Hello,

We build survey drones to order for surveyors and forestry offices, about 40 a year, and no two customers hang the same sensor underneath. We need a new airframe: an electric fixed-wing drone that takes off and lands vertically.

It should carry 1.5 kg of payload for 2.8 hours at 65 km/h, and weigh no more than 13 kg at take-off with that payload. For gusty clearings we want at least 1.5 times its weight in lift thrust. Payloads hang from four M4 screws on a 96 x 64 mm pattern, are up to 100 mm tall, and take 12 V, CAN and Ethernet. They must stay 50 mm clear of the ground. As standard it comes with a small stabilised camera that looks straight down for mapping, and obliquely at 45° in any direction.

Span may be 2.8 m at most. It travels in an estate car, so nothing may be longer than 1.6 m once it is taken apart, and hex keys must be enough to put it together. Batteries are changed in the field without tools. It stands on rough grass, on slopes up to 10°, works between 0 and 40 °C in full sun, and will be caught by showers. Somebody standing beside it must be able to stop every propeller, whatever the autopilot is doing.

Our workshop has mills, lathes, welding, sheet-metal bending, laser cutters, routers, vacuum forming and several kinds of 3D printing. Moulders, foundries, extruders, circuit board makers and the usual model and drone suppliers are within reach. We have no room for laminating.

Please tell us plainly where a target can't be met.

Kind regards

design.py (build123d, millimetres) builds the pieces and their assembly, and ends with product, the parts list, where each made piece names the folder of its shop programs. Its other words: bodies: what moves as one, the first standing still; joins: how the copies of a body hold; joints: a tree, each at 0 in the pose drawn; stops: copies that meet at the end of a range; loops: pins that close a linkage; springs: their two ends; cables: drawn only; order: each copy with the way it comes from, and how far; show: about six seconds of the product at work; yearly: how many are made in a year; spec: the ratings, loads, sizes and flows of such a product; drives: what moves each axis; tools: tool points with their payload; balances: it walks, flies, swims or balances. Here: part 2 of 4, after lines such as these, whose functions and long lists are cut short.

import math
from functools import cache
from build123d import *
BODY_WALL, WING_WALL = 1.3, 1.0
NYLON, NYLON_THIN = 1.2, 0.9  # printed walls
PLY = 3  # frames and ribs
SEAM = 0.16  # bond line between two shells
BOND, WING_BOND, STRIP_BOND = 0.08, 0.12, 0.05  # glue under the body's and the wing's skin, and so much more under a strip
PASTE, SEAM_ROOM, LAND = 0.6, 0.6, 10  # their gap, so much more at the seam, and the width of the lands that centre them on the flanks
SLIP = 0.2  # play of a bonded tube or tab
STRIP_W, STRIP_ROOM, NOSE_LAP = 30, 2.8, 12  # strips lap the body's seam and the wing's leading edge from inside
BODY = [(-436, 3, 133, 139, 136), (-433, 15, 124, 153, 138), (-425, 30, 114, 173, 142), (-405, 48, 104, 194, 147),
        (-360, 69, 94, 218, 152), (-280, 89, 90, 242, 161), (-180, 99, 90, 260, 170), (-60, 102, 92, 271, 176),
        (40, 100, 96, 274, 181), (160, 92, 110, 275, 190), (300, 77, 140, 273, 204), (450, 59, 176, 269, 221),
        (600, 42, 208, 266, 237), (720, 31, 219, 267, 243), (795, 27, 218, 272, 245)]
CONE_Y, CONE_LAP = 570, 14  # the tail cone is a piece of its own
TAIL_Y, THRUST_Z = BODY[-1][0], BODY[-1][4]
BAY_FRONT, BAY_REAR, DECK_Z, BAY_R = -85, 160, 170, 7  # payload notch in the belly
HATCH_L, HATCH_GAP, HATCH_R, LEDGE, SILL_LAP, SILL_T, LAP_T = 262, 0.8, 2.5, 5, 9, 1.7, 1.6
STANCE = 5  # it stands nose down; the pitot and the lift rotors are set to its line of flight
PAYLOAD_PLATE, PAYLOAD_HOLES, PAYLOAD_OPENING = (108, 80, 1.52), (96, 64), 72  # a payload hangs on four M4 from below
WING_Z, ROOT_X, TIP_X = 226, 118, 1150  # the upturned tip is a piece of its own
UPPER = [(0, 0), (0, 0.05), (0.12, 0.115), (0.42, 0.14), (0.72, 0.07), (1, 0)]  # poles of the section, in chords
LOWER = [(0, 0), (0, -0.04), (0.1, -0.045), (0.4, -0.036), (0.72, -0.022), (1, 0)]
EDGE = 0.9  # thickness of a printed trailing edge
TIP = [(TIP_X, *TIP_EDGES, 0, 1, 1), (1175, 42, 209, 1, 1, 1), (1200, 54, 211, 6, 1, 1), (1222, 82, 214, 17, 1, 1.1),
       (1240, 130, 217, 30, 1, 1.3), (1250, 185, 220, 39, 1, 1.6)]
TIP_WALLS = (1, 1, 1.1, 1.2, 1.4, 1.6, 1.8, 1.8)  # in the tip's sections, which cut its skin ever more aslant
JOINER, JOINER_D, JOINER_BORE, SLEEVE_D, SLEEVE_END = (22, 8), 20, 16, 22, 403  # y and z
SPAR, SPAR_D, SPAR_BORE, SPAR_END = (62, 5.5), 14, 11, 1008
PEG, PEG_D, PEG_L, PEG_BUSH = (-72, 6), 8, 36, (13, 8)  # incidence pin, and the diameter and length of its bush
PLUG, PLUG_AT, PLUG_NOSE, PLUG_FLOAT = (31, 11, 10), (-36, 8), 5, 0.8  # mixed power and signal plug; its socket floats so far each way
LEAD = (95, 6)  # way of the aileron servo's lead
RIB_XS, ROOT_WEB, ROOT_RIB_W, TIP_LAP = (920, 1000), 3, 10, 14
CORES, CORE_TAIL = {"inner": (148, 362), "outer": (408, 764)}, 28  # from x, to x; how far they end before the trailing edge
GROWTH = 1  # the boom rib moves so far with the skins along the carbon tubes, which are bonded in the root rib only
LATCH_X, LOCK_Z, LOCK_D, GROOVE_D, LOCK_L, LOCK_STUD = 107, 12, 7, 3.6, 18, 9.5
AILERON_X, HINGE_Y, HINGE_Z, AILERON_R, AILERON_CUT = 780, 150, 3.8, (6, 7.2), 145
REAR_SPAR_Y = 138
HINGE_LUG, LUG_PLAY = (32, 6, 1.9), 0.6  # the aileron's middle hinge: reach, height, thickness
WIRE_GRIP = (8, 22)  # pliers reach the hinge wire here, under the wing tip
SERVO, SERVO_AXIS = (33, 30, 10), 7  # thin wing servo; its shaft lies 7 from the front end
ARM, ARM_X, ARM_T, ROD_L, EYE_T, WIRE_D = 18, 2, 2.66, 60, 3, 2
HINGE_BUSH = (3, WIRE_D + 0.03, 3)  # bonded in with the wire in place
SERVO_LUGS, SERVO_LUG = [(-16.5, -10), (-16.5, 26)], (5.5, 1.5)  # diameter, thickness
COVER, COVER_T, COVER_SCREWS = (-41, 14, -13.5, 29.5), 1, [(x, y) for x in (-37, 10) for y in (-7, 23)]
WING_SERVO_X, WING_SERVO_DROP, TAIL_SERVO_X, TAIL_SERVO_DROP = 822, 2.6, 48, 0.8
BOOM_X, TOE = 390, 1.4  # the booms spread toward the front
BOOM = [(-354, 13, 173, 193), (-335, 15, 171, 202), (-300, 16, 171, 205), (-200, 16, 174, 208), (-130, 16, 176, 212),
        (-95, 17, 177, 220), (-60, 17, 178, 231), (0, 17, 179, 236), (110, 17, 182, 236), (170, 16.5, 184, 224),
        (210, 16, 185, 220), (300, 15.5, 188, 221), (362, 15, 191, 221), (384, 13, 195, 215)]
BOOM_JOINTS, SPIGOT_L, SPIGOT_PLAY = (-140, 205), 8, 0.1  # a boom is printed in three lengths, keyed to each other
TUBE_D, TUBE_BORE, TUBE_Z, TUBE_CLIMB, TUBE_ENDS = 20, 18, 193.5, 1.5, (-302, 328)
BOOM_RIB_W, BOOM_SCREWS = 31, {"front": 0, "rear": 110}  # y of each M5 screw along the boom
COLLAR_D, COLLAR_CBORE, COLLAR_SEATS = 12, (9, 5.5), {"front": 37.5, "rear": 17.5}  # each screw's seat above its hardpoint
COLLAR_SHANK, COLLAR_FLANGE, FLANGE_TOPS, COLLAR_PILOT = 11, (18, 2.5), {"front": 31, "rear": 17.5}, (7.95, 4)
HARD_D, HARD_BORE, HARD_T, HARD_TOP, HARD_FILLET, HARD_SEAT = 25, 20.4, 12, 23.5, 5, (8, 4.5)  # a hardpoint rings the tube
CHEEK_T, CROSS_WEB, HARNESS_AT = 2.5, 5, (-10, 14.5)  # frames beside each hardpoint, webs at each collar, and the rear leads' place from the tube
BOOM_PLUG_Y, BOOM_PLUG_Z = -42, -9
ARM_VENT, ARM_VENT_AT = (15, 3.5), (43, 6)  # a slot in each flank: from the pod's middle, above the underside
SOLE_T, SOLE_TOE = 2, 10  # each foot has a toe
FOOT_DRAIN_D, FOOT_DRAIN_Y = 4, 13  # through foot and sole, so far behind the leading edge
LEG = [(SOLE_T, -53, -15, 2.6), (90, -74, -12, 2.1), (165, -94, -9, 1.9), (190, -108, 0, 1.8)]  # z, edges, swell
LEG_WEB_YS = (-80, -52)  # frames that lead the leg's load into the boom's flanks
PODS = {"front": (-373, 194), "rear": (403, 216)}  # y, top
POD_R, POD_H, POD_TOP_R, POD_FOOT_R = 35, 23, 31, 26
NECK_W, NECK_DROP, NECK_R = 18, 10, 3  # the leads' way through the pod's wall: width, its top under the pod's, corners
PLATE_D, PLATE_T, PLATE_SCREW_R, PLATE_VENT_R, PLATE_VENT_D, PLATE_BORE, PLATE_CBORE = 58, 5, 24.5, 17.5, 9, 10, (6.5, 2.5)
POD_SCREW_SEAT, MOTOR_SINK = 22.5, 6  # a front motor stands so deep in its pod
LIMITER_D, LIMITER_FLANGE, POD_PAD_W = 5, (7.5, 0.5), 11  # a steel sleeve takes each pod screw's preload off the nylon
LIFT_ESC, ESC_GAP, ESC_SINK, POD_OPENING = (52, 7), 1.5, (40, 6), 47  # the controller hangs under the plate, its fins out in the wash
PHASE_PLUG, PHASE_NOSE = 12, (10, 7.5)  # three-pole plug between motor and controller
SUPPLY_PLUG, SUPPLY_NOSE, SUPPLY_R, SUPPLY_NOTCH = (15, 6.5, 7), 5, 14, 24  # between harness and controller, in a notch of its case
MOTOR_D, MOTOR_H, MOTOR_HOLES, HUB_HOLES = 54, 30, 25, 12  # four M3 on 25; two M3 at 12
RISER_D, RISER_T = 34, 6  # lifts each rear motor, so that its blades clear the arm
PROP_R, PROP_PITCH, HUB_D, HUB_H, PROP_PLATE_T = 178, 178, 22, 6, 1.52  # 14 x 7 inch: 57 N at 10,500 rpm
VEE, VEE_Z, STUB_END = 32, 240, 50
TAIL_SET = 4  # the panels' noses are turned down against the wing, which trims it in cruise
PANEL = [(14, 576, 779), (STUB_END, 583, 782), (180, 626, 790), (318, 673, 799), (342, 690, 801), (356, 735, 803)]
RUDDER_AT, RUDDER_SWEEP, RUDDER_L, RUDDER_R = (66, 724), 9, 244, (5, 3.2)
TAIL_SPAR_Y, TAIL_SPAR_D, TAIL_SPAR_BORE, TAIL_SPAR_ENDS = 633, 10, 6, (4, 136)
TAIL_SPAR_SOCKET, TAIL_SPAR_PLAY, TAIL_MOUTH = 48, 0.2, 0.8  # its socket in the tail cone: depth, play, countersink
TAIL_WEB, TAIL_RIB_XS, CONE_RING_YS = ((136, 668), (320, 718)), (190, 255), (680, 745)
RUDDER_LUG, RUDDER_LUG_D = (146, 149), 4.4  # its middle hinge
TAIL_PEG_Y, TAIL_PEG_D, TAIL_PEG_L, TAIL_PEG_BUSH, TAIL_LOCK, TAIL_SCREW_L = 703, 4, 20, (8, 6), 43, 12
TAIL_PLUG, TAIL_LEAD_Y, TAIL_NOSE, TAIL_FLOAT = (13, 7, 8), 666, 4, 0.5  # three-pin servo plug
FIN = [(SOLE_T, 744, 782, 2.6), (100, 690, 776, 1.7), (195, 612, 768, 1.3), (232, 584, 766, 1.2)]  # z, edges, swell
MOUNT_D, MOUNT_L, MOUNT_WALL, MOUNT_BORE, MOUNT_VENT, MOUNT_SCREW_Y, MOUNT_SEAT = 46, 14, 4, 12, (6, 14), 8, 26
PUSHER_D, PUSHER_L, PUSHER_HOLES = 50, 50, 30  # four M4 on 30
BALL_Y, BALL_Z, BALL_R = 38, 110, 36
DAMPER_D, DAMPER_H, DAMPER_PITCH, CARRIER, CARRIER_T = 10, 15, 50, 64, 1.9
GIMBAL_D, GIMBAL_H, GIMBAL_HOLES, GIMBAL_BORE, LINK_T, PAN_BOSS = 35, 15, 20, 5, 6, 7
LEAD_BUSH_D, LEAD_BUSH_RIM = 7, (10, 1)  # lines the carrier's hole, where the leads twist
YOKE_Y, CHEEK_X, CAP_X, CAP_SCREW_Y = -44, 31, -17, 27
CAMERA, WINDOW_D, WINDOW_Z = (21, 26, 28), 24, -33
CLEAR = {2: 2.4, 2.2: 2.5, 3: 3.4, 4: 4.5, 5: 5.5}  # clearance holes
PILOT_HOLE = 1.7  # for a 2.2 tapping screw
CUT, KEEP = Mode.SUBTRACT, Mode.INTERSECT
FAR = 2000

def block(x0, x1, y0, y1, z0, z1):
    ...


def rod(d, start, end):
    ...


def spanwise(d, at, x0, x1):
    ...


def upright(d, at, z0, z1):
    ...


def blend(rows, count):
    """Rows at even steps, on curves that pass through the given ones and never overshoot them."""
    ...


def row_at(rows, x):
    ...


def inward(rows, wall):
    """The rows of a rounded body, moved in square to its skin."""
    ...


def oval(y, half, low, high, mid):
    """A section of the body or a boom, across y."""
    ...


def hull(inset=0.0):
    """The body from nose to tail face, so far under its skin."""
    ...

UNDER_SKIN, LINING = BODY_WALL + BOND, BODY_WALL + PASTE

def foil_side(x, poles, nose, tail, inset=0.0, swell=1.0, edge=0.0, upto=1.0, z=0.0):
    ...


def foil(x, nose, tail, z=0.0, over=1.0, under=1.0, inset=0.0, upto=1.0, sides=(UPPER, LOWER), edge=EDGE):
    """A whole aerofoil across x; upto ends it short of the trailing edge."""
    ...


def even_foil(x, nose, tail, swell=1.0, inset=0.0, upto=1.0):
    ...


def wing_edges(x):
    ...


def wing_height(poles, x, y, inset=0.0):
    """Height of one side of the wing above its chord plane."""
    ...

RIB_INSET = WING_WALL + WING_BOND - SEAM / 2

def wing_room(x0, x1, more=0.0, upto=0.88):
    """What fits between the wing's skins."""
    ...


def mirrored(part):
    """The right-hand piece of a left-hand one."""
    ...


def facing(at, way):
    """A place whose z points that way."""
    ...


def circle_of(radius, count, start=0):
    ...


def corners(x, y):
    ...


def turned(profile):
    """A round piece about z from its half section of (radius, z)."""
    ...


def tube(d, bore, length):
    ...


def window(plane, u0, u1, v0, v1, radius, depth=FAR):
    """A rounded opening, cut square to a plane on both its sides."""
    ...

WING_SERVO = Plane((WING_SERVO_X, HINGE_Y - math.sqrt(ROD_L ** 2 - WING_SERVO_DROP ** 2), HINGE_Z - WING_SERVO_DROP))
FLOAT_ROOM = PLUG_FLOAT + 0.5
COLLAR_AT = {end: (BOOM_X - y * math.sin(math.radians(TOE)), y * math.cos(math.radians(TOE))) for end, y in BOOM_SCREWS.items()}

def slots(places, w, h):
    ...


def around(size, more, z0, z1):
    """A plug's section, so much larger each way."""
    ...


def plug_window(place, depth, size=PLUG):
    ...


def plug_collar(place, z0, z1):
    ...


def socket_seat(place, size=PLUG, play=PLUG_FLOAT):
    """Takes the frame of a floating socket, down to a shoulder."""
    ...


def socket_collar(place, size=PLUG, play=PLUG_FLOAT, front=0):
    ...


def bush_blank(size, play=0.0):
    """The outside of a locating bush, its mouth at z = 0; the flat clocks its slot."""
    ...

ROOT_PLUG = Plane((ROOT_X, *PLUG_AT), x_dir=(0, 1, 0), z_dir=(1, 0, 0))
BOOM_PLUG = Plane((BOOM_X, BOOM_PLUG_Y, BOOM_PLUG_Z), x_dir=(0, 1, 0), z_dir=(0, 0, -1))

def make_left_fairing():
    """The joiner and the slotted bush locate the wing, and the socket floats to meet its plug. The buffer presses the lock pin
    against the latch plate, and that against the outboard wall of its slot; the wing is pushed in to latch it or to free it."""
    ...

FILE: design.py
# ======== Inside the wing

@cache
def make_left_root_rib():
    inner = ROOT_X + ROOT_WEB
    with BuildPart() as rib:
        add(wing_room(ROOT_X, ROOT_X + ROOT_RIB_W))
        with BuildPart(mode=CUT):
            add(wing_room(inner, ROOT_X + ROOT_RIB_W + 1, NYLON, 0.82))
            add([spanwise(SLEEVE_D + 3.2, JOINER, ROOT_X, FAR), spanwise(SPAR_D + 3.2, SPAR, ROOT_X, FAR), plug_collar(ROOT_PLUG, 0, 20)], mode=CUT)
        add(spanwise(PEG_D + 3.2, PEG, inner, ROOT_X + PEG_L - 12))
        add([spanwise(SLEEVE_D + SLIP, JOINER, ROOT_X, FAR), spanwise(SPAR_D + SLIP, SPAR, inner, FAR), plug_window(ROOT_PLUG, 20),
             spanwise(PEG_D + SLIP, PEG, ROOT_X, ROOT_X + PEG_L - 14), spanwise(4.2, (0, LOCK_Z), ROOT_X, inner)], mode=CUT)
    return rib.part


NOSE_FLAT = 2  # behind the leading edge; the strip's flat leaves room for the seam's bead of paste


def behind_nose(x0, x1, depth):
    """All that lies so far aft of the leading edge."""
    outline = [*((x, wing_edges(x)[0] + depth, -50) for x in (x0 - 1, x1 + 1)), (x1 + 1, 300, -50), (x0 - 1, 300, -50)]
    return Solid.extrude(Face(Wire.make_polygon(outline)), (0, 0, 100))


def nose_strip(x0, x1):
    """Laps the seam of the leading edge from one printed rib to the next, and lines the two skins up."""
    with BuildPart() as strip:
        add(wing_room(x0 + 0.5, x1 - 0.5, STRIP_BOND))
        add(behind_nose(x0, x1, NOSE_FLAT), mode=KEEP)
        add([wing_room(x0, x1, STRIP_BOND + NYLON_THIN) & behind_nose(x0, x1, NOSE_FLAT + NYLON_THIN), behind_nose(x0, x1, NOSE_LAP)], mode=CUT)
    return strip.part


@cache
def make_left_inner_nose_strip():
    return nose_strip(ROOT_X + ROOT_RIB_W, BOOM_X - BOOM_RIB_W / 2)


@cache
def make_left_middle_nose_strip():
    return nose_strip(BOOM_X + BOOM_RIB_W / 2, AILERON_X - 3.5)


@cache
def make_left_outer_nose_strip():
    return nose_strip(AILERON_X, TIP_X - TIP_LAP)


# Channels that open upward: y, width, floor
SPAR_CHANNEL, LEAD_CHANNEL = (SPAR[0], SPAR_D + 1, SPAR[1] - SPAR_D / 2 - 0.3), (LEAD[0], 10, 2)
CHANNELS = {"inner": [(PLUG_AT[0] + 1, 16, 4), (JOINER[0], SLEEVE_D + 1, JOINER[1] - SLEEVE_D / 2 - 0.3), SPAR_CHANNEL, LEAD_CHANNEL],
            "outer": [SPAR_CHANNEL, LEAD_CHANNEL]}
CORE_GAP = 0.5  # behind the nose strip


def wing_core(bay):
    """Rigid foam, bonded to both skins over its whole face, so that they cannot buckle. The tubes lie free in it."""
    x0, x1 = CORES[bay]
    with BuildPart() as core:
        add(wing_room(x0, x1, upto=0.93))
        add(behind_nose(x0, x1, NOSE_LAP + CORE_GAP), mode=KEEP)
        with BuildSketch():
            Polygon(*((x, wing_edges(x)[1] - CORE_TAIL) for x in (x0 - 1, x1 + 1)), (x1 + 1, 300), (x0 - 1, 300), align=None)
        extrude(amount=50, both=True, mode=CUT)
        add([block(x0, x1, y - width / 2, y + width / 2, floor, 50) for y, width, floor in CHANNELS[bay]], mode=CUT)
    return core.part


@cache
def make_left_inner_core():
    return wing_core("inner")


@cache
def make_left_outer_core():
    return wing_core("outer")


def wing_rib(x, holes):
    """A plywood rib at x between nose strip and rear spar, the same on both sides."""
    nose, tail = wing_edges(x + PLY)
    front = nose + NOSE_LAP + CORE_GAP
    with BuildPart() as rib:
        with BuildSketch(Plane.YZ):
            add(Plane.YZ.to_local_coords(Face(foil(0, nose, tail, inset=RIB_INSET + 0.02, upto=0.88, edge=0))))
            with Locations((front, 0)):
                Rectangle(REAR_SPAR_Y - front, 100, align=(Align.MIN, Align.CENTER), mode=KEEP)
            for d, at in [(SPAR_D + SLIP, SPAR), *holes]:
                with Locations(at):
                    Circle(d / 2, mode=CUT)
        extrude(amount=PLY)
    return rib.part


def make_outer_rib():
    return wing_rib(RIB_XS[0], [(13, (38, 6)), (14, (86, 6.5)), (12, (112, 5.5))])


def make_end_rib():
    return wing_rib(RIB_XS[1], [(13, (86, 6)), (12, (112, 5.5))])


REAR_SPAR_XS = (AILERON_X, TIP_X - TIP_LAP - 1)
HINGE_LUG_X = RIB_XS[1] + PLY + HINGE_LUG[2] / 2


def make_hinge_lug():
    """Lies on the end rib and reaches through the rear spar; sketch x is aft, from the hinge wire."""
    reach, height, thick = HINGE_LUG
    with BuildPart() as lug:
        with BuildSketch():
            with Locations((-reach / 2 + height / 4, 0)):
                SlotOverall(reach + height / 2, height)
            Circle((WIRE_D + SLIP) / 2, mode=CUT)
        extrude(amount=thick / 2, both=True)
    return lug.part


def make_rear_spar():
    """Closes the wing ahead of the aileron; sketch x is the span."""
    edge = lambda poles: [(x, wing_height(poles, x, REAR_SPAR_Y + PLY, WING_WALL + WING_BOND + 0.03))
                          for x in (REAR_SPAR_XS[0], sum(REAR_SPAR_XS) / 2, REAR_SPAR_XS[1])]
    with BuildPart() as spar:
        with BuildSketch():
            with BuildLine():
                top, bottom = ThreePointArc(*edge(UPPER)), ThreePointArc(*edge(LOWER))
                Line(top @ 0, bottom @ 0)
                Line(top @ 1, bottom @ 1)
            make_face()
            slots([(HINGE_LUG_X, HINGE_Z)], HINGE_LUG[2], HINGE_LUG[1])
        extrude(amount=PLY / 2, both=True)
    return spar.part


def tube_z(y):
    return TUBE_Z + y * math.tan(math.radians(TUBE_CLIMB))


COLLAR_Z = {end: tube_z(y) + HARD_TOP - WING_Z for end, y in BOOM_SCREWS.items()}  # where a collar stands on its hardpoint


@cache
def make_left_boom_rib():
    """The collars' flanges lie on two cross webs, which reach the side walls over the edges of the boom's saddle."""
    x0, x1 = BOOM_X - BOOM_RIB_W / 2, BOOM_X + BOOM_RIB_W / 2
    seats = [(at, COLLAR_Z[end] + FLANGE_TOPS[end] - COLLAR_FLANGE[1]) for end, at in COLLAR_AT.items()]
    with BuildPart() as rib:
        add(wing_room(x0, x1, 0.025))
        with BuildPart(mode=CUT):
            add(wing_room(x0 + 1.6, x1 - 1.6, NYLON_THIN, 0.9))
            add([spanwise(SLEEVE_D + 3, JOINER, x0, x1), spanwise(SPAR_D + 3, SPAR, x0, x1), socket_collar(BOOM_PLUG, front=5)], mode=CUT)
            for at, seat in seats:
                add([upright(COLLAR_SHANK + 4, at, -20, 40), upright(COLLAR_FLANGE[0] + 3, at, seat - 2.5, 40),
                     block(x0, x1, at[1] - CROSS_WEB / 2, at[1] + CROSS_WEB / 2, -20, 40)], mode=CUT)
        add([spanwise(SLEEVE_D + SLIP, JOINER, x0, SLEEVE_END + GROWTH), spanwise(SPAR_D + SLIP, SPAR, x0, x1), *socket_seat(BOOM_PLUG),
             window(Plane.YZ.offset(x0), PLUG_AT[0] - 8, PLUG_AT[0] + 10, 2, 16, 3, 4), spanwise(9, LEAD, x0, x1)], mode=CUT)
        add([spanwise(5, (11, -3), x0, x1), spanwise(9, (43, 8), x0, x1), spanwise(10, (-17, 10), x1 - 2, x1)], mode=CUT)  # ways out for the powder
        for at, seat in seats:
            add([upright(COLLAR_SHANK + SLIP, at, -20, 40), upright(COLLAR_FLANGE[0] + 0.4, at, seat, 40)], mode=CUT)
    return rib.part


def servo_bay(lead):
    """The room for a servo, its lugs, its arm and the plug of its lead, and the holes for its screws and its cover's."""
    width, length, thick = SERVO
    reach = SERVO_LUG[0] / 2 + 0.2
    return [block(-width - 0.1, 0.1, -SERVO_AXIS - 0.1, length - SERVO_AXIS + 0.1, -20, thick / 2 + 0.1), block(0, 6, -9, 9, -20, thick / 2),
            window(Plane.YZ.offset((1 - lead - width) / 2), 0.5, 9.5, -1.1, 3.1, 2, lead - width + 1), *[upright(PILOT_HOLE, at, -20, 1.5) for at in COVER_SCREWS],
            block(SERVO_LUGS[0][0] - reach, SERVO_LUGS[0][0] + reach, SERVO_LUGS[0][1] - reach, SERVO_LUGS[1][1] + reach, -20, SERVO_LUG[1] / 2),
            *[upright(PILOT_HOLE, at, 0, 6.3) for at in SERVO_LUGS]]


def bush_seat(at, x0):
    return spanwise(HINGE_BUSH[0] + 0.1, at, x0, x0 + HINGE_BUSH[2])


@cache
def make_left_servo_rib():
    """Carries the servo and the inner end of the hinge wire."""
    x1 = WING_SERVO_X + COVER[1] + 2
    with BuildPart() as rib:
        add([block(AILERON_X - 3.5, AILERON_X, -FAR, FAR, -20, 40), spanwise(6, (HINGE_Y, HINGE_Z), AILERON_X - 8, AILERON_X)])
        add(WING_SERVO * block(COVER[0] - 2, COVER[1] + 2, COVER[2] - 2, COVER[3] + 2, -SERVO[2] / 2, SERVO[2] / 2 + 1.3))
        add([spanwise(SPAR_D + 3.2, SPAR, x1 - 8, x1), block(x1 - 8, x1, SPAR[0], WING_SERVO.origin.Y, 0, 6)])
        add(wing_room(AILERON_X - 9, x1 + 1, upto=0.89), mode=KEEP)
        add([WING_SERVO * room for room in servo_bay(50)], mode=CUT)
        add([spanwise(SPAR_D + SLIP, SPAR, 0, FAR), spanwise(WIRE_D + 0.3, (HINGE_Y, HINGE_Z), AILERON_X - 5.5, FAR),
             bush_seat((HINGE_Y, HINGE_Z), AILERON_X - HINGE_BUSH[2]), spanwise(14, (10, 4.5), 0, FAR), spanwise(16, (36, 6), 0, FAR)], mode=CUT)
    return rib.part


WIRE_SCREW = (TIP_X + WIRE_GRIP[1] + 1.6, HINGE_Y, HINGE_Z - 3.6)


@cache
def make_left_wing_tip():
    """The aileron's hinge wire is drawn out through it, once the screw across its way is out."""
    rows, hinge, grip = blend(TIP, 11), (HINGE_Y, HINGE_Z), [TIP_X + x for x in WIRE_GRIP]
    with BuildPart() as tip:
        add(Solid.make_loft([foil(*row) for row in rows]))
        add(wing_room(TIP_X - TIP_LAP, TIP_X, upto=0.71))
        add(wing_room(TIP_X - TIP_LAP - 1, TIP_X + 3, NYLON_THIN + 0.1, 0.69), mode=CUT)
        with BuildPart(mode=CUT):
            add(Solid.make_loft([foil(max(x, TIP_X + 2), nose + 2 * (wall - TIP_WALLS[0]), *rest, inset=wall, upto=0.91) for (x, nose, *rest), wall in zip(rows, TIP_WALLS)]))
            add([spanwise(HINGE_BUSH[0] + 2.2, hinge, TIP_X, FAR), block(TIP_X, WIRE_SCREW[0] + 3.5, HINGE_Y - 4.3, HINGE_Y + 4.3, -20, 40)], mode=CUT)
        add([spanwise(WIRE_D + 0.3, hinge, TIP_X, FAR), bush_seat(hinge, TIP_X), block(grip[0], grip[1] - 2, HINGE_Y - 3.3, HINGE_Y + 3.3, -20, HINGE_Z + 2),
             upright(4.8, WIRE_SCREW[:2], -20, WIRE_SCREW[2]), upright(PILOT_HOLE, WIRE_SCREW[:2], -20, WIRE_SCREW[2] + 7.3)], mode=CUT)
    return tip.part


# ======== Control surfaces, in the frame of their hinge: x along it, y aft

END_PLAY = 0.4
AILERON_L = TIP_X - AILERON_X
AILERON_HINGE = Plane((AILERON_X, HINGE_Y, HINGE_Z))
HORN_ROOT = (3, 15, 1)  # from y, to y, up to z


def flap_section(x, r, tail_y, tail_z, wall=0.0):
    """A round nose about the hinge, and two flats to the trailing edge."""
    k, ends, touches = 1 - wall / r, [], []
    for side in (1, -1):
        y, z = tail_y, tail_z + side * EDGE / 2
        angle = math.atan2(z, y) + side * math.acos(r / math.hypot(y, z))
        ends.append(Vector(x, k * y, k * z))
        touches.append(Vector(x, k * r * math.cos(angle), k * r * math.sin(angle)))
    return Wire([Edge.make_three_point_arc(touches[0], (x, -k * r, 0), touches[1]),
                 *(Edge.make_line(a, b) for a, b in ((touches[1], ends[1]), (ends[1], ends[0]), (ends[0], touches[0])))])


def flap(rows, horn_x, lug, lug_d):
    """rows: x, nose radius, y and z of the trailing edge at both ends. Hollow, with a bush in each end, and a notch for the middle hinge."""
    length, notch = rows[1][0], (lug[0] - LUG_PLAY, lug[1] + LUG_PLAY)
    between = lambda a, b, wall=0.0: Solid.make_loft([flap_section(*row_at(rows, x), wall) for x in (a, b)], True)
    cells = [(END_PLAY + 4, horn_x - 3), (horn_x + ARM_T + 3, notch[0] - 2), (notch[1] + 2, length - END_PLAY - 4)]
    with BuildPart() as surface:
        add(between(END_PLAY, length - END_PLAY))
        add([between(a, b, NYLON_THIN - 0.05) for a, b in cells], mode=CUT)
        add([spanwise(WIRE_D + 0.3, (0, 0), 0, length), block(*notch, -20, lug_d / 2 + LUG_PLAY, -20, 20)], mode=CUT)
        add([bush_seat((0, 0), x) for x in (END_PLAY, length - END_PLAY - HINGE_BUSH[2])], mode=CUT)
        add([window(Plane.XZ.offset(5), x - 5, x + 5, -2.1, 2.1, 2, 10) for a, b in cells for x in (a + 9, b - 9)], mode=CUT)  # ways out for the powder
        add(block(horn_x - 0.1, horn_x + ARM_T + 0.1, HORN_ROOT[0] - 0.1, HORN_ROOT[1] + 0.1, -20, HORN_ROOT[2]), mode=CUT)
    return surface.part


@cache
def make_left_aileron():
    rows = [(x, r, wing_edges(AILERON_X + x)[1] - HINGE_Y, -HINGE_Z) for x, r in zip((0, AILERON_L), AILERON_R)]
    return flap(rows, WING_SERVO_X - AILERON_X + ARM_X, [HINGE_LUG_X - AILERON_X + s * HINGE_LUG[2] / 2 for s in (-1, 1)], HINGE_LUG[1])


def make_horn():
    """Sketch x is aft, sketch y up, from the hinge."""
    front, rear, top = HORN_ROOT
    with BuildPart() as horn:
        with BuildSketch():
            Polygon((front, top), (front, -6.5), (-2.5, 1.6 - ARM), (2.1, -2.1 - ARM), (rear, -6.5), (rear, top), align=None)
            with Locations((0, -ARM)):
                Circle(3)
                Circle(1, mode=CUT)  # M2
        extrude(amount=ARM_T / 2, both=True)
    return horn.part


def make_servo_cover():
    with BuildPart() as cover:
        with BuildSketch():
            with Locations(((COVER[0] + COVER[1]) / 2, (COVER[2] + COVER[3]) / 2)):
                RectangleRounded(COVER[1] - COVER[0], COVER[3] - COVER[2], 2)
            with Locations((ARM_X + ARM_T / 2, 0)):
                RectangleRounded(6.4, 15, 1, mode=CUT)
            with Locations(*COVER_SCREWS):
                Circle(CLEAR[2.2] / 2, mode=CUT)
        extrude(amount=COVER_T / 2, both=True)
    return cover.part


# ======== Booms; x from the boom's own middle

def along_tube(d, y0, y1):
    return rod(d, (0, y0, tube_z(y0)), (0, y1, tube_z(y1)))


def boom_rows(inset):
    return inward([(y, half, low, high, min((low + high) / 2, low + 17)) for y, half, low, high in blend(BOOM, 46)], inset)


@cache
def boom_body(inset=0.0):
    return Solid.make_loft([oval(*row) for row in boom_rows(inset)])


def cradle(y0, y1, wall=NYLON):
    """A web that holds the carbon tube; the harness passes over it."""
    return [block(-30, 30, y0, y0 + 2, 0, tube_z(y0) + 4), along_tube(TUBE_D + SLIP + 2 * wall, min(y0, y1), max(y0 + 2, y1))]


def blade(rows, inset=0.0):
    """A leg or fin through rows up from its foot."""
    rows = blend(rows, 8)
    if inset:
        rows[0][0] += 3
    return Solid.make_loft([even_foil(*row, inset, 0.9 if inset else 1) for row in rows]).rotate(Axis.Y, -90)


def foot_drain(rows):
    return upright(FOOT_DRAIN_D, (0, rows[0][1] + FOOT_DRAIN_Y), 0, 8)


SOLE = (LEG[0][2] - LEG[0][1] + SOLE_TOE + 1, 2.4)  # length, swell


def shoe(rows):
    """The foot of a leg or the fin, with its toe."""
    nose, (top, front, rear, swell) = rows[0][1] - SOLE_TOE, row_at(rows, 12)
    sections = [*(even_foil(z, nose, nose + SOLE[0], SOLE[1]) for z in (SOLE_T, SOLE_T + 2)), even_foil(top, front + 3, rear - 3, swell - 0.4)]
    return Solid.make_loft(sections, True).rotate(Axis.Y, -90)


BOOM_PLACE = Pos(BOOM_X, 0, 0) * Rot(0, 0, TOE)
BOOM_FROM_WING = BOOM_PLACE.inverse() * Pos(0, 0, WING_Z)
HARDPOINTS = [Pos(0, y, tube_z(y)) for y in BOOM_SCREWS.values()]


@cache
def make_left_boom_centre():
    """The saddle under the wing, with the leg. Each hardpoint drops in between two frames, and the tube is threaded through it."""
    y0, y1 = BOOM_JOINTS
    plug_place, (u, v), side = BOOM_FROM_WING * BOOM_PLUG.location, HARNESS_AT, (HARD_D + 0.4) / 2
    reach, slot = HARD_T / 2 + SLIP / 2 + CHEEK_T, HARD_T / 2 + SLIP / 2
    pocket = block(-side, side, -slot, slot, 0, 40) + rod(2 * side, (0, -slot, 0), (0, slot, 0))
    x0, x1 = BOOM_X - 30, BOOM_X + 30
    curves = [foil_side(x, LOWER, *wing_edges(x), z=-SEAM / 2) for x in (x0, x1)]
    wing = Solid.make_loft([Wire([c, *Wire.make_polygon([c @ 1, c @ 1 + (0, 0, 30), c @ 0 + (0, 0, 30), c @ 0], False).edges()]) for c in curves], True)
    with BuildPart() as centre:
        add(boom_body() & block(-30, 30, y0, y1, 0, FAR))
        add([blade(LEG), shoe(LEG)])
        add(BOOM_FROM_WING * wing, mode=CUT)
        with BuildPart(mode=CUT):
            add(boom_body(NYLON) & block(-30, 30, y0 - 1, y1 + 1, 0, FAR))
            add(blade(LEG, 1.6))
            add([block(-30, 30, y, y + 2.5, 150, tube_z(y) + 4) - along_tube(TUBE_D + 3, y - 5, y + 5) for y in LEG_WEB_YS], mode=CUT)
            add(Pos(0, -0.8, -1.4) * BOOM_FROM_WING * wing, mode=CUT)
            add([*cradle(y0, y0 + 20, 2), *cradle(y1 - 2, y1 - 20, 2),
                 along_tube(TUBE_D + 3.4, BOOM_PLUG_Y - PLUG[0], BOOM_PLUG_Y + PLUG[0] / 2 + 8),  # keeps the plug's leads off the carbon
                 *[place * block(-30, 30, -reach, reach, -30, 40) for place in HARDPOINTS],
                 plug_collar(plug_place, 0, 5), plug_place * around(PLUG, FLOAT_ROOM + NYLON, -5, NYLON)], mode=CUT)
        add([along_tube(TUBE_D + SLIP, y0 - 5, y1 + 5), plug_window(plug_place, PLUG[2]), plug_place * around(PLUG, FLOAT_ROOM, -10, 0), foot_drain(LEG)], mode=CUT)
        for place in HARDPOINTS:
            add([place * pocket, place * window(Plane.XZ, u - 3.7, u + 3.7, v - 2, v + 3.4, 1.8, 2 * reach + 1)], mode=CUT)
    return centre.part


def make_boom_hardpoint():
    """Its origin lies on the tube's axis. The boom screw draws its neck against the collar, metal on metal; the front collar's pilot enters it."""
    with BuildPart() as hardpoint:
        with BuildSketch(Plane.XZ) as side:
            Circle(HARD_D / 2)
            Rectangle(HARD_T, HARD_TOP, align=(Align.CENTER, Align.MIN))
            fillet(side.vertices().filter_by_position(Axis.Y, HARD_D / 4, HARD_D / 2), HARD_FILLET)
            Circle(HARD_BORE / 2, mode=CUT)
        extrude(amount=HARD_T / 2, both=True)
        with Locations((0, 0, HARD_TOP)):
            CounterBoreHole(2.5, HARD_SEAT[0] / 2, HARD_SEAT[1], HARD_TOP)  # M5
            CounterSinkHole(2.5, HARD_SEAT[0] / 2 + 0.3, 1, 90)
    return hardpoint.part


POD_SCREWS = circle_of(PLATE_SCREW_R, 4, 45)
POD_FLOOR, POD_BORE, PLATE_Z = 1.5, PLATE_D + 0.4, -MOTOR_SINK - PLATE_T
ESC_TOP = PLATE_Z - ESC_GAP
ESC_SEAT = ESC_TOP - LIFT_ESC[1]


def pod_place(end):
    return Pos(0, *PODS[end]) * Rot(STANCE, 0, 0)


def pod(inset=0.0):
    """The bowl under a motor, its top at z = 0."""
    top, foot = (POD_TOP_R - inset, -inset), (POD_FOOT_R - inset / 2, inset - POD_H)
    with BuildPart() as bowl:
        with BuildSketch(Plane.XZ):
            with BuildLine():
                ThreePointArc(top, (POD_R - inset, -10), foot)
                Polyline(foot, (0, foot[1]), (0, top[1]), top)
            make_face()
        revolve(axis=Axis.Z)
    return bowl.part

def boom_arm(end, joint, tube_end):
    """Air passes down through motor and plate, round the controller, and out beside its fins. An arched spigot stands on the web
    of the boom's centre and sets the rotor upright. The controller's leads lie coiled between the tube's end and the pod.
    The pod's wall is a solid ring that closes the arm's end, and so leads the rotor's moment into the arm's back and belly."""
    y, place = PODS[end][0], pod_place(end)
    way = math.copysign(1, y)
    y0, y1 = sorted((joint, y))
    vent = y - way * ARM_VENT_AT[0]
    arch = block(-30, 30, joint - 4, joint + 4, tube_z(joint) + 4 + SPIGOT_PLAY, FAR)
    outer, inner = (Face(oval(*row_at(boom_rows(walls * NYLON + SPIGOT_PLAY), joint))) for walls in (1, 2))
    pads = [place * Rot(0, 0, angle) * block(PLATE_SCREW_R - 4, POD_R, -POD_PAD_W / 2, POD_PAD_W / 2, -POD_H - 1, ESC_SEAT) for angle in (45, 135, 225, 315)]
    ring = upright(2 * POD_R, (0, 0), -2 * POD_H, POD_H) - window(Plane.XZ, -NECK_W / 2, NECK_W / 2, -POD_H - NECK_R, -NECK_DROP, NECK_R)
    with BuildPart() as arm:
        add(boom_body() & block(-30, 30, y0, y1, 0, FAR))
        add(place * Rot(0, 0, 90 * way) * pod())
        with BuildPart(mode=CUT):
            add(boom_body(NYLON) & block(-30, 30, y0 - 1, y1 + 1, 0, FAR))
            add(place * ring, mode=CUT)
            add([place * Rot(0, 0, 90 * way) * pod(POD_FLOOR) & place * upright(POD_BORE, (0, 0), -POD_H, 0),
                 place * upright(POD_OPENING, (0, 0), -POD_H - 5, ESC_SEAT)])
            add([*cradle(joint - 1 + way, joint + 10 * way), *cradle(tube_end - 1 - way, tube_end - 30 * way),
                 *cradle(tube_end - 60 * way, tube_end - 52 * way), *pads], mode=CUT)
        add((boom_body(NYLON / 2) & arch & block(-30, 30, y0, y1, 0, FAR)) - boom_body(2 * NYLON + SPIGOT_PLAY + 0.2))
        extrude(((outer - inner) & arch).face(), SPIGOT_L, (0, -way, -way * math.tan(math.radians(TUBE_CLIMB))))
        add([along_tube(TUBE_D + SLIP, joint - 5 * way, tube_end + way), place * upright(POD_BORE, (0, 0), ESC_SEAT + 3, 20)], mode=CUT)
        for at in POD_SCREWS:
            add([place * upright(LIMITER_D + SLIP, at, -POD_H, 0),
                 place * upright(LIMITER_FLANGE[0] + 0.4, at, -POD_H - 1, LIMITER_FLANGE[1] - POD_SCREW_SEAT)], mode=CUT)
        with BuildSketch(Plane.YZ):
            with Locations((vent, row_at(BOOM, vent)[2] + ARM_VENT_AT[1])):
                SlotOverall(*ARM_VENT)
        extrude(amount=30, both=True, mode=CUT)
    return arm.part


def make_front_arm():
    return boom_arm("front", BOOM_JOINTS[0], TUBE_ENDS[0])


def make_rear_arm():
    return boom_arm("rear", BOOM_JOINTS[1], TUBE_ENDS[1])


MOTOR_SCREWS = circle_of(MOTOR_HOLES / 2, 4, 45)
PHASE_AT, *PLATE_VENTS = circle_of(PLATE_VENT_R, 4, 90)


def make_motor_plate():
    """Its underside at z = 0. It carries the motor above and the controller below; four screws from below hold all in the pod."""
    with BuildPart() as plate:
        with BuildSketch():
            Circle(PLATE_D / 2)
            Circle(PLATE_BORE / 2, mode=CUT)
            with Locations(*PLATE_VENTS):
                Circle(PLATE_VENT_D / 2, mode=CUT)
            with Locations(PHASE_AT):
                Circle(PHASE_PLUG / 2, mode=CUT)
            with Locations(*POD_SCREWS):
                Circle(1.5, mode=CUT)  # M3
        extrude(amount=PLATE_T)
        with Locations(Plane.XY.reverse()), Locations(*MOTOR_SCREWS):
            CounterBoreHole(CLEAR[3] / 2, PLATE_CBORE[0] / 2, PLATE_CBORE[1])
    return plate.part


def make_motor_riser():
    """Stands between a rear motor and its plate; leads and air pass through its notches."""
    with BuildPart() as riser:
        with BuildSketch():
            Circle(RISER_D / 2)
            Circle(PLATE_BORE / 2, mode=CUT)
            with Locations(PHASE_AT, *PLATE_VENTS):
                Circle(PLATE_VENT_D / 2, mode=CUT)
            with Locations(*MOTOR_SCREWS):
                Circle(CLEAR[3] / 2, mode=CUT)
        extrude(amount=RISER_T)
    return riser.part


HUB_SCREWS = circle_of(HUB_HOLES / 2, 2, 90)


def make_prop_plate():
    with BuildPart() as plate:
        with BuildSketch():
            Circle(HUB_D / 2 - 1)
            Circle(2.1, mode=CUT)
            with Locations(*HUB_SCREWS):
                Circle(1.6, mode=CUT)
        extrude(amount=PROP_PLATE_T)
    return plate.part


def boom_collar(end):
    """Bonded through the boom rib, its flange under the upper skin. It stands on the hardpoint at z = 0, and bears the screw's preload."""
    flange, top = FLANGE_TOPS[end], COLLAR_SEATS[end] + COLLAR_CBORE[1]
    with BuildPart() as collar:
        add([upright(COLLAR_SHANK, (0, 0), 0, flange), upright(COLLAR_FLANGE[0], (0, 0), flange - COLLAR_FLANGE[1], flange), upright(COLLAR_D, (0, 0), flange, top)])
        if end == "front":
            add(upright(COLLAR_PILOT[0], (0, 0), -COLLAR_PILOT[1], 0))
        rims = collar.edges().filter_by(GeomType.CIRCLE).sort_by(Axis.Z)
        chamfer([rims[0], rims[-1]], 0.5)
        with Locations((0, 0, top)):
            CounterBoreHole(CLEAR[5] / 2, COLLAR_CBORE[0] / 2, COLLAR_CBORE[1])
    return collar.part


def make_front_boom_collar():
    return boom_collar("front")


def make_rear_boom_collar():
    return boom_collar("rear")


def make_sole():
    """Under each leg and the fin; its nose at the origin."""
    with BuildPart() as sole:
        add(Solid.extrude(Face(even_foil(0, 0, *SOLE, upto=0.95)), (SOLE_T, 0, 0)).rotate(Axis.Y, -90))
        with Locations((0, SOLE_TOE + FOOT_DRAIN_Y, SOLE_T)):
            Hole(FOOT_DRAIN_D / 2)
    return sole.part


# ======== Tail

PANEL_PLACE = Pos(0, RUDDER_AT[1], VEE_Z) * Rot(0, -VEE, 0) * Rot(TAIL_SET, 0, 0) * Pos(0, -RUDDER_AT[1], 0)
RUDDER_HINGE = Plane((*RUDDER_AT, 0)).rotated((0, 0, RUDDER_SWEEP))
TAIL_SERVO = Plane(RUDDER_HINGE.location * Pos(TAIL_SERVO_X, -ROD_L, -TAIL_SERVO_DROP))
TAIL_SOCKET = Plane((STUB_END, TAIL_LEAD_Y, 0), x_dir=(0, 1, 0), z_dir=(1, 0, 0))
TAIL_PEG_SEAT = Plane((STUB_END, TAIL_PEG_Y, 0), x_dir=(0, 1, 0), z_dir=(1, 0, 0))
LOCK_SEAT = 9.7
MOUNT_WAYS = [(1, 0, 0), (0, 0, 1), (-1, 0, 0), (0, 0, -1)]
MOUNT_CENTRE = Vector(0, TAIL_Y - MOUNT_SCREW_Y, THRUST_Z)


def on_axis(d, y0, y1):
    return rod(d, (0, y0, THRUST_Z), (0, y1, THRUST_Z))


def vee(*shapes):
    """Features of the left tail root, on both sides."""
    return [s for shape in shapes for s in (PANEL_PLACE * shape, (PANEL_PLACE * shape).mirror(Plane.YZ))]


def make_tail_cone():
    """With the roots of the V-tail, the ventral fin, and the seat of the pusher's mount. A panel's spar locates it; its pin runs in a slotted bush."""
    lock, lap, mid = (TAIL_LOCK, TAIL_SPAR_Y), (CONE_Y - CONE_LAP, CONE_Y), row_at(BODY, CONE_Y)[4]
    bore = (TAIL_SPAR_D + TAIL_SPAR_PLAY) / 2
    spar_socket = turned([(0, -TAIL_SPAR_SOCKET), (bore, -TAIL_SPAR_SOCKET), (bore, -TAIL_MOUTH), (bore + TAIL_MOUTH, 0), (0, 0)])
    room = [PANEL[0], row_at(PANEL, STUB_END - 2)]
    with BuildPart() as cone:
        add(hull() & block(-FAR, FAR, CONE_Y, FAR, 0, FAR))
        add(hull(LINING) & block(-FAR, FAR, *lap, 0, FAR))
        add(block(-LAND, LAND, lap[0] - 1, CONE_Y, 0, FAR) - hull(LINING + SEAM_ROOM), mode=CUT)
        add([hull(UNDER_SKIN) & block(-FAR, FAR, *lap, z - LAND / 2, z + LAND / 2) for z in (mid - LAND, mid + LAND)])
        add([blade(FIN), shoe(FIN), *vee(Solid.make_loft([even_foil(*row) for row in PANEL[:2]], True), upright(9, lock, 0, LOCK_SEAT))])
        with BuildPart(mode=CUT):
            add(hull(NYLON + 0.2) & block(-FAR, FAR, CONE_Y + 3, TAIL_Y - MOUNT_L - 2, 0, FAR))
            add(hull(LINING + LAP_T) & block(-FAR, FAR, lap[0] - 1, CONE_Y + 4, 0, FAR))
            add([blade(FIN, NYLON), *vee(Solid.make_loft([even_foil(*row, 1, NYLON, 0.86) for row in room], True))])
            add([block(-60, 60, y, y + 1.5, 170, FAR) - rod(36, (0, y - 1, THRUST_Z - 3), (0, y + 3, THRUST_Z - 3)) for y in CONE_RING_YS], mode=CUT)
            add(vee(spanwise(TAIL_SPAR_D + 4, (TAIL_SPAR_Y, 0), -7, STUB_END), upright(9, lock, 0, 20),
                    TAIL_PEG_SEAT * upright(TAIL_PEG_BUSH[0] + 3.2, (0, 0), -TAIL_PEG_BUSH[1] - NYLON, 0), socket_collar(TAIL_SOCKET, TAIL_PLUG, TAIL_FLOAT)), mode=CUT)
        add([on_axis(MOUNT_D + SLIP, TAIL_Y - MOUNT_L, FAR), on_axis(MOUNT_D - 2 * MOUNT_WALL, TAIL_Y - MOUNT_L - 5, FAR), foot_drain(FIN)], mode=CUT)
        add(vee(facing((STUB_END, TAIL_SPAR_Y, 0), (1, 0, 0)) * spar_socket, upright(4, lock, 0, 20), TAIL_PEG_SEAT * bush_blank(TAIL_PEG_BUSH, SLIP),
                TAIL_PEG_SEAT * upright(TAIL_PEG_D + 2, (0, 0), -12, 0), *socket_seat(TAIL_SOCKET, TAIL_PLUG, TAIL_FLOAT)), mode=CUT)
        for way in map(Vector, MOUNT_WAYS):
            add([rod(CLEAR[3], MOUNT_CENTRE + way * 15, MOUNT_CENTRE + way * 40), rod(6.4, MOUNT_CENTRE + way * MOUNT_SEAT, MOUNT_CENTRE + way * 40)], mode=CUT)
        with BuildSketch(Plane.YZ.offset(40), Plane.YZ.offset(-40)):  # air vents under the tail roots
            with Locations((640, 229)):
                SlotOverall(34, 4, rotation=5)
        extrude(amount=15, both=True, mode=CUT)
    return cone.part


@cache
def make_left_tail_panel():
    rows = blend(PANEL[1:], 16)
    bay = TAIL_SERVO * block(COVER[0] - 1.5, COVER[1] + 1.5, COVER[2] - 1.5, COVER[3] + 1.5, -20, 20)
    cove = Face(Wire.make_polygon([(0, -RUDDER_R[0] - 0.6), (RUDDER_L, -RUDDER_R[1] - 0.6), (RUDDER_L, 90), (0, 90)]))
    with BuildPart() as panel:
        add(Solid.make_loft([even_foil(*row) for row in rows]))
        with BuildPart(mode=CUT):
            add(Solid.make_loft([even_foil(*row, 1, NYLON_THIN, 0.92) for row in [row_at(rows, STUB_END + 2), *rows[1:-3]]]))
            add([RUDDER_HINGE * spanwise(WIRE_D + 2.4, (0, 0), -30, RUDDER_L + 9)], mode=CUT)
            with BuildSketch(RUDDER_HINGE):
                offset(cove, NYLON, kind=Kind.INTERSECTION)
            extrude(amount=20, both=True, mode=CUT)
            add([bay, spanwise(TAIL_SPAR_D + 3, (TAIL_SPAR_Y, 0), 0, TAIL_SPAR_ENDS[1] + 2), spanwise(TAIL_PEG_D + 4, (TAIL_PEG_Y, 0), 0, STUB_END + 13),
                 *[block(x, x + 2, TAIL_SPAR_Y - 50, TAIL_SPAR_Y + 8, -20, 20) for x in (95, TAIL_SPAR_ENDS[1])],
                 *[block(x, x + NYLON, 0, FAR, -20, 20) for x in TAIL_RIB_XS]], mode=CUT)
            with BuildSketch():
                Polygon(*TAIL_WEB, *[(x, y + NYLON) for x, y in TAIL_WEB[::-1]], align=None)
            extrude(amount=20, both=True, mode=CUT)
        with BuildSketch(RUDDER_HINGE):
            add(cove)
        extrude(amount=20, both=True, mode=CUT)
        add([RUDDER_HINGE * spanwise(RUDDER_LUG_D, (0, 0), *RUDDER_LUG), RUDDER_HINGE * block(*RUDDER_LUG, -5.5, 0, -RUDDER_LUG_D / 2, RUDDER_LUG_D / 2)])
        add([TAIL_SERVO * room for room in servo_bay(50)], mode=CUT)
        add(TAIL_SERVO * block(COVER[0] - 0.3, COVER[1] + 0.3, COVER[2] - 0.3, COVER[3] + 0.3, -20, -SERVO[2] / 2), mode=CUT)
        add([spanwise(TAIL_SPAR_D + SLIP, (TAIL_SPAR_Y, 0), 0, TAIL_SPAR_ENDS[1]), spanwise(TAIL_PEG_D + 0.1, (TAIL_PEG_Y, 0), 0, STUB_END + 11),
             RUDDER_HINGE * spanwise(WIRE_D + SLIP, (0, 0), -30, RUDDER_L + 8), plug_window(TAIL_SOCKET, TAIL_PLUG[2], TAIL_PLUG)], mode=CUT)
        add([spanwise(5, (y, 0), x0, x1) for y, x0, x1 in ((612, 0, 100), (685, 0, 56), (646, 130, 142), (672, 185, 260))], mode=CUT)  # ways out for the powder
        add([rod(5, (x, row_at(TAIL_WEB, x)[1] - 4, 0), (x, row_at(TAIL_WEB, x)[1] + 5, 0)) for x in (165, 222, 285)], mode=CUT)
    return panel.part


@cache
def make_left_ruddervator():
    edge = [tuple(RUDDER_HINGE.to_local_coords(Vector(row[0], row[2], 0)))[:2] for row in (PANEL[1], PANEL[3])]
    return flap([(x, r, row_at(edge, x)[1], 0) for x, r in zip((0, RUDDER_L), RUDDER_R)], TAIL_SERVO_X + ARM_X, RUDDER_LUG, RUDDER_LUG_D)


def make_tail_spar():
    """The tail screw passes through its upper wall, and clamps the lower one to the socket."""
    with BuildPart() as spar:
        add(spanwise(TAIL_SPAR_D, (0, 0), *TAIL_SPAR_ENDS))
        chamfer(spar.edges().filter_by(GeomType.CIRCLE).sort_by(Axis.X)[0], 0.5)
        add([spanwise(TAIL_SPAR_BORE, (0, 0), *TAIL_SPAR_ENDS), upright(3.5, (TAIL_LOCK, 0), 0, TAIL_SPAR_D)], mode=CUT)
    return spar.part


MOUNT_PROFILE = [(MOUNT_BORE / 2, 0), (MOUNT_D / 2, 0), (MOUNT_D / 2, MOUNT_L - 0.5), (MOUNT_D / 2 - 0.5, MOUNT_L), (MOUNT_D / 2 - MOUNT_WALL, MOUNT_L),
                 (MOUNT_D / 2 - MOUNT_WALL, MOUNT_WALL), (MOUNT_BORE / 2, MOUNT_WALL)]
PUSHER_SCREWS, MOUNT_VENTS = circle_of(PUSHER_HOLES / 2, 4, 45), circle_of(MOUNT_VENT[1], 4)


def make_pusher_mount():
    """A cup: the motor stands on its face at z = 0, and four M3 hold its rim in the tail cone."""
    with BuildPart() as mount:
        add(turned(MOUNT_PROFILE))
        add([upright(CLEAR[4], at, 0, MOUNT_WALL) for at in PUSHER_SCREWS], mode=CUT)
        add([upright(MOUNT_VENT[0], at, 0, MOUNT_WALL) for at in MOUNT_VENTS], mode=CUT)
        add([rod(3, (0, 0, MOUNT_SCREW_Y), (*at, MOUNT_SCREW_Y)) for at in circle_of(MOUNT_D, 4)], mode=CUT)
    return mount.part



CARRIER_Z = DECK_Z + DAMPER_H - BALL_Z
PAN_MOTOR = Pos(0, 0, CARRIER_Z) * Rot(180, 0, 0) * Rot(0, 0, 90)
ROLL_MOTOR = Plane((0, YOKE_Y - GIMBAL_H, 0), x_dir=(-1, 0, 0), z_dir=(0, 1, 0)).location
TILT_MOTOR = Plane((CHEEK_X, 0, 0), x_dir=(0, 1, 0), z_dir=(-1, 0, 0)).location
GIMBAL_SCREWS, GRIP = circle_of(GIMBAL_HOLES / 2, 3), 3  # three M2 in each face of a motor, through 3 mm


def motor_seat(place, depth=LINK_T):
    """Holes through a link that lies under z = 0 of place."""
    return [place * shape for shape in (upright(GIMBAL_BORE + 1, (0, 0), -depth, 0), *(upright(CLEAR[2], at, -depth, 0) for at in GIMBAL_SCREWS),
                                        *(upright(4.4, at, -depth - 1, -GRIP) for at in GIMBAL_SCREWS))]


ROTOR_FACE = Pos(0, 0, GIMBAL_H) * Rot(180, 0, 0)


def make_payload_plate():
    """The whole gimbal stands on it, and comes off with it."""
    with BuildPart() as plate:
        with BuildSketch():
            RectangleRounded(*PAYLOAD_PLATE[:2], 6)
            Circle(GIMBAL_D / 2 + 2.5, mode=CUT)
            with Locations(*corners(*PAYLOAD_HOLES)):
                Circle(CLEAR[4] / 2, mode=CUT)
            with Locations(*corners(DAMPER_PITCH, DAMPER_PITCH)):
                Circle(CLEAR[3] / 2, mode=CUT)
        extrude(amount=PAYLOAD_PLATE[2])
    return plate.part


def make_gimbal_carrier():
    with BuildPart() as plate:
        with BuildSketch():
            RectangleRounded(CARRIER, CARRIER, 7)
            Circle(LEAD_BUSH_D / 2, mode=CUT)
            with Locations(*corners(DAMPER_PITCH, DAMPER_PITCH)):
                Circle(CLEAR[3] / 2, mode=CUT)
            with Locations(*circle_of(GIMBAL_HOLES / 2, 3, -90)):
                Circle(CLEAR[2] / 2, mode=CUT)
            with Locations((23, 0), (-23, 0)):
                SlotOverall(28, 8, rotation=90, mode=CUT)
        extrude(amount=CARRIER_T)
    return plate.part


def make_lead_bush():
    bore, r, rim, top = GIMBAL_BORE / 2, (LEAD_BUSH_D - SLIP) / 2, LEAD_BUSH_RIM[0] / 2, CARRIER_T + LEAD_BUSH_RIM[1]
    return turned([(bore, 0.1), (r, 0.1), (r, CARRIER_T), (rim, CARRIER_T), (rim, top), (bore + 0.6, top), (bore, top - 0.6)])


def elbow(plane, corner, width):
    """An L of two round-ended straps that wraps the origin; corner is its inner corner in the plane."""
    (u, v), r = corner, LINK_T + 6
    su, sv = math.copysign(1, u), math.copysign(1, v)
    with BuildPart() as link:
        with BuildSketch(plane) as side:
            Polygon((0, v), (u, v), (u, 0), (u + su * LINK_T, 0), (u + su * LINK_T, v + sv * LINK_T), (0, v + sv * LINK_T), align=None)
            fillet(side.vertices().sort_by_distance((u, v, 0))[0], r - LINK_T)
            fillet(side.vertices().sort_by_distance((u + su * LINK_T, v + sv * LINK_T, 0))[0], r)
        extrude(amount=width / 2, both=True)
        add([plane * rod(30, (0, v, 0), (0, v + sv * LINK_T, 0)), plane * rod(30, (u, 0, 0), (u + su * LINK_T, 0, 0))])
    return link.part


def make_pan_arm():
    front, top = YOKE_Y - GIMBAL_H, CARRIER_Z - GIMBAL_H
    with BuildPart() as arm:
        add([elbow(Plane.YZ, (front, top - PAN_BOSS - LINK_T), 26), upright(30, (0, 0), top - PAN_BOSS, top)])
        add([*motor_seat(PAN_MOTOR * ROTOR_FACE, LINK_T + PAN_BOSS), *motor_seat(ROLL_MOTOR)], mode=CUT)
        add(window(Plane.XZ.offset(-front), -3, 3, 18, 43, 2, 18), mode=CUT)  # for the harness
    return arm.part


def make_roll_yoke():
    with BuildPart() as yoke:
        add(elbow(Plane.XY, (CHEEK_X, YOKE_Y + LINK_T), 22))
        add([*motor_seat(ROLL_MOTOR * ROTOR_FACE), *motor_seat(TILT_MOTOR)], mode=CUT)
        add([block(0, 20, YOKE_Y, YOKE_Y + LINK_T, -2.6, 2.6), block(CHEEK_X - 3, CHEEK_X + LINK_T, -33, -10.5, -2.6, 2.6)], mode=CUT)  # for the harness
    return yoke.part


def ball(inset=0.0):
    return Solid.make_sphere(BALL_R - inset).rotate(Axis.Y, 90)


def cap_bosses(x0, x1):
    return [block(x0, x1, *sorted((s * (CAP_SCREW_Y - 3.5), s * BALL_R)), -3.5, 3.5) for s in (1, -1)]


def make_camera_housing():
    face, floor = CHEEK_X - 1, CHEEK_X - GIMBAL_H
    with BuildPart() as housing:
        add(ball() & block(CAP_X, face, -FAR, FAR, WINDOW_Z, FAR))
        with BuildPart(mode=CUT):
            add(ball(1.4) & block(-FAR, face - 1.4, -FAR, FAR, WINDOW_Z + 3, FAR))
            add([spanwise(GIMBAL_D + 4, (0, 0), floor - GRIP, face), *cap_bosses(CAP_X, CAP_X + 8)], mode=CUT)
            add([block(-CAMERA[0] / 2, floor, *sorted((s * (CAMERA[1] + SLIP) / 2, s * (CAMERA[1] / 2 + 1.6))), -10, 10) for s in (1, -1)], mode=CUT)
        add([spanwise(GIMBAL_D + 1.4, (0, 0), floor, FAR), *motor_seat(TILT_MOTOR * ROTOR_FACE)[:4]], mode=CUT)
        add([upright(WINDOW_D + SLIP, (0, 0), -BALL_R, WINDOW_Z + 1.5), upright(WINDOW_D - 4, (0, 0), -BALL_R, -25)], mode=CUT)
        add([spanwise(PILOT_HOLE, (s * CAP_SCREW_Y, 0), CAP_X, CAP_X + 6) for s in (1, -1)], mode=CUT)
    return housing.part


def make_camera_cap():
    with BuildPart() as cap:
        add(ball() & block(-FAR, CAP_X, -FAR, FAR, -FAR, FAR))
        add(ball(1.4).cut(*cap_bosses(-BALL_R, CAP_X)), mode=CUT)
        for s in (1, -1):
            add([spanwise(CLEAR[2.2], (s * CAP_SCREW_Y, 0), -FAR, CAP_X), spanwise(4.6, (s * CAP_SCREW_Y, 0), -FAR, CAP_X - 2)], mode=CUT)
    return cap.part


# ======== The right-hand pieces

def make_right_fairing():
    return mirrored(make_left_fairing())


def make_right_root_rib():
    return mirrored(make_left_root_rib())


def make_right_boom_rib():
    return mirrored(make_left_boom_rib())


def make_right_servo_rib():
    return mirrored(make_left_servo_rib())


def make_right_wing_tip():
    return mirrored(make_left_wing_tip())


def make_right_inner_core():
    return mirrored(make_left_inner_core())


def make_right_outer_core():
    return mirrored(make_left_outer_core())


def make_right_inner_nose_strip():
    return mirrored(make_left_inner_nose_strip())


def make_right_middle_nose_strip():
    return mirrored(make_left_middle_nose_strip())


def make_right_outer_nose_strip():
    return mirrored(make_left_outer_nose_strip())


def make_right_aileron():
    return mirrored(make_left_aileron())


def make_right_boom_centre():
    return mirrored(make_left_boom_centre())


def make_right_tail_panel():
    return mirrored(make_left_tail_panel())


def make_right_ruddervator():
    return mirrored(make_left_ruddervator())


# ======== Bought units

class Outrunner:
    """A brushless motor that stands on z = 0: stator, winding, two bearings and bell. Its inside is."""

    def __init__(self, d, height, teeth, magnets, bearing, holes, screw, leads):
        self.r, self.height, self.teeth, self.magnets, self.holes, self.screw = d / 2, height, teeth, magnets, holes, screw
        (self.shaft, self.seat, self.width), self.leads = bearing, leads
        self.core, self.ring, self.tips = (9, height - 7), 0.29 * d, d / 2 - 4
        self.bearing_zs = (1.5, height - 6 - self.width)

    def laminations(self):
        pitch = 2 * math.pi * self.ring / self.teeth
        with BuildPart() as core:
            with BuildSketch(Plane.XY.offset(self.core[0])):
                Circle(self.ring)
                with PolarLocations((self.ring + self.tips) / 2 - 0.5, self.teeth):
                    Rectangle(self.tips - self.ring, pitch / 2)
                with PolarLocations(self.tips - 0.9, self.teeth):
                    Rectangle(1, pitch)
            extrude(amount=self.core[1] - self.core[0])
        return core.part

    def stator(self):
        with BuildPart() as stator:
            boss = math.hypot(*self.holes[0]) + 2.7
            add(turned([(0, 0), (self.r, 0), (self.r, 2.5), (boss, 3.5), (boss, 7), (self.seat / 2 + 1.5, 7), (self.seat / 2 + 1.5, self.height - 6), (0, self.height - 6)]))
            add(self.laminations())
            add([upright(self.seat - 2, (0, 0), 0, FAR), upright(self.seat, (0, 0), 0, self.bearing_zs[0] + self.width),
                 upright(self.seat, (0, 0), self.bearing_zs[1], FAR), *[upright(self.screw, at, 0, 6) for at in self.holes],
                 *[upright(d, at, 0, 7) for d, at in self.leads]], mode=CUT)
        return stator.part

    def winding(self):
        with BuildPart() as coils:
            add(tube(2 * self.tips - 3.4, 2 * self.ring + 0.6, self.core[1] - self.core[0] + 3.6).moved(Pos(0, 0, self.core[0] - 1.8)))
            add(self.laminations(), mode=CUT)
            with BuildSketch(Plane.XY.offset(self.core[0] - 0.8)), PolarLocations(self.ring, self.teeth, 180 / self.teeth):
                Rectangle(self.r, 0.6)
            extrude(amount=self.height, mode=CUT)
        return coils.part

    def bearing(self):
        return tube(self.seat, self.shaft + 0.04, self.width)

    def bell(self, *nose):
        h, r = self.height, self.r
        with BuildPart() as bell:
            add(turned([(0, 0.5), (self.shaft / 2 + 1, 0.5), (self.shaft / 2 + 1, 1.4), (self.shaft / 2, 1.4), (self.shaft / 2, h - 5.9), (10, h - 5.9), (10, h - 4),
                        (r - 1.5, h - 4), (r - 1.5, 4.5), (r, 4.5), (r, h - 3.5), (r - 2, h - 2), (11, h - 2), (11, h), *nose]))
            with BuildSketch(Plane.XY.offset(self.core[0])), PolarLocations(r - 2.4, self.magnets):
                Rectangle(2, 4.6 * r / self.magnets)
            extrude(amount=self.core[1] - self.core[0])
            add([upright(r / 3, at, h - 4, h) for at in circle_of(0.68 * r, 6)], mode=CUT)
        return bell.part


LIFT = Outrunner(MOTOR_D, MOTOR_H, 24, 28, (6, 13, 5), MOTOR_SCREWS, 3, [(PLATE_VENT_D, at) for at in (PHASE_AT, *PLATE_VENTS)])  # bearings 686
PUSHER = Outrunner(PUSHER_D, PUSHER_L, 12, 14, (8, 16, 5), PUSHER_SCREWS, 4, [(MOUNT_VENT[0], at) for at in MOUNT_VENTS[:3]])  # bearings 688
PUSHER_STUD = 23


def make_lift_bell():
    with BuildPart() as bell:
        add(LIFT.bell((2, MOTOR_H), (2, MOTOR_H + HUB_H + 1), (0, MOTOR_H + HUB_H + 1)))
        add([upright(3, at, MOTOR_H - 5.2, MOTOR_H) for at in HUB_SCREWS], mode=CUT)
    return bell.part


def phase_nose(z0, z1, play=0.0):
    """Round with a flat, so that it enters one way only."""
    r = PHASE_NOSE[0] / 2 + play
    return upright(2 * r, (0, 0), z0, z1) - block(-r, r, r - 1, r + 1, z0, z1)


def make_phase_plug():
    """It is bonded in the motor plate, and its nose enters the controller."""
    with BuildPart() as half:
        add([upright(PHASE_PLUG - SLIP, (0, 0), 0, PLATE_T), phase_nose(-PHASE_NOSE[1], 0)])
    return half.part


SUPPLY_SOCKET = Plane((0, -SUPPLY_R, ESC_SEAT + LIFT_ESC[1] / 2), x_dir=(1, 0, 0), z_dir=(0, -1, 0)).location


def make_lift_controller():
    """In the pod's coordinates: an aluminium case with four feet above and fins below. Its supply socket faces the boom."""
    fins = ESC_SEAT - ESC_SINK[1]
    with BuildPart() as unit:
        add([upright(LIFT_ESC[0], (0, 0), ESC_SEAT, ESC_TOP), upright(ESC_SINK[0], (0, 0), fins, ESC_SEAT), *[upright(7, at, ESC_SEAT, PLATE_Z) for at in POD_SCREWS]])
        add([upright(CLEAR[3], at, ESC_SEAT, PLATE_Z) for at in POD_SCREWS], mode=CUT)
        add(Pos(*PHASE_AT) * phase_nose(PLATE_Z - PHASE_NOSE[1] - 0.1, PLATE_Z, 0.05), mode=CUT)
        with BuildSketch(Plane.XY.offset(fins)), GridLocations(4.5, 0, 8, 1):
            Rectangle(3, ESC_SINK[0])
        extrude(amount=4, mode=CUT)
        add(block(-SUPPLY_NOTCH / 2, SUPPLY_NOTCH / 2, -LIFT_ESC[0], -SUPPLY_R, fins, ESC_TOP), mode=CUT)
    return with_socket(unit.part, SUPPLY_SOCKET, SUPPLY_PLUG, SUPPLY_NOSE)


def make_pusher_bell():
    return PUSHER.bell((4, PUSHER_L), (4, PUSHER_L + PUSHER_STUD), (0, PUSHER_L + PUSHER_STUD))
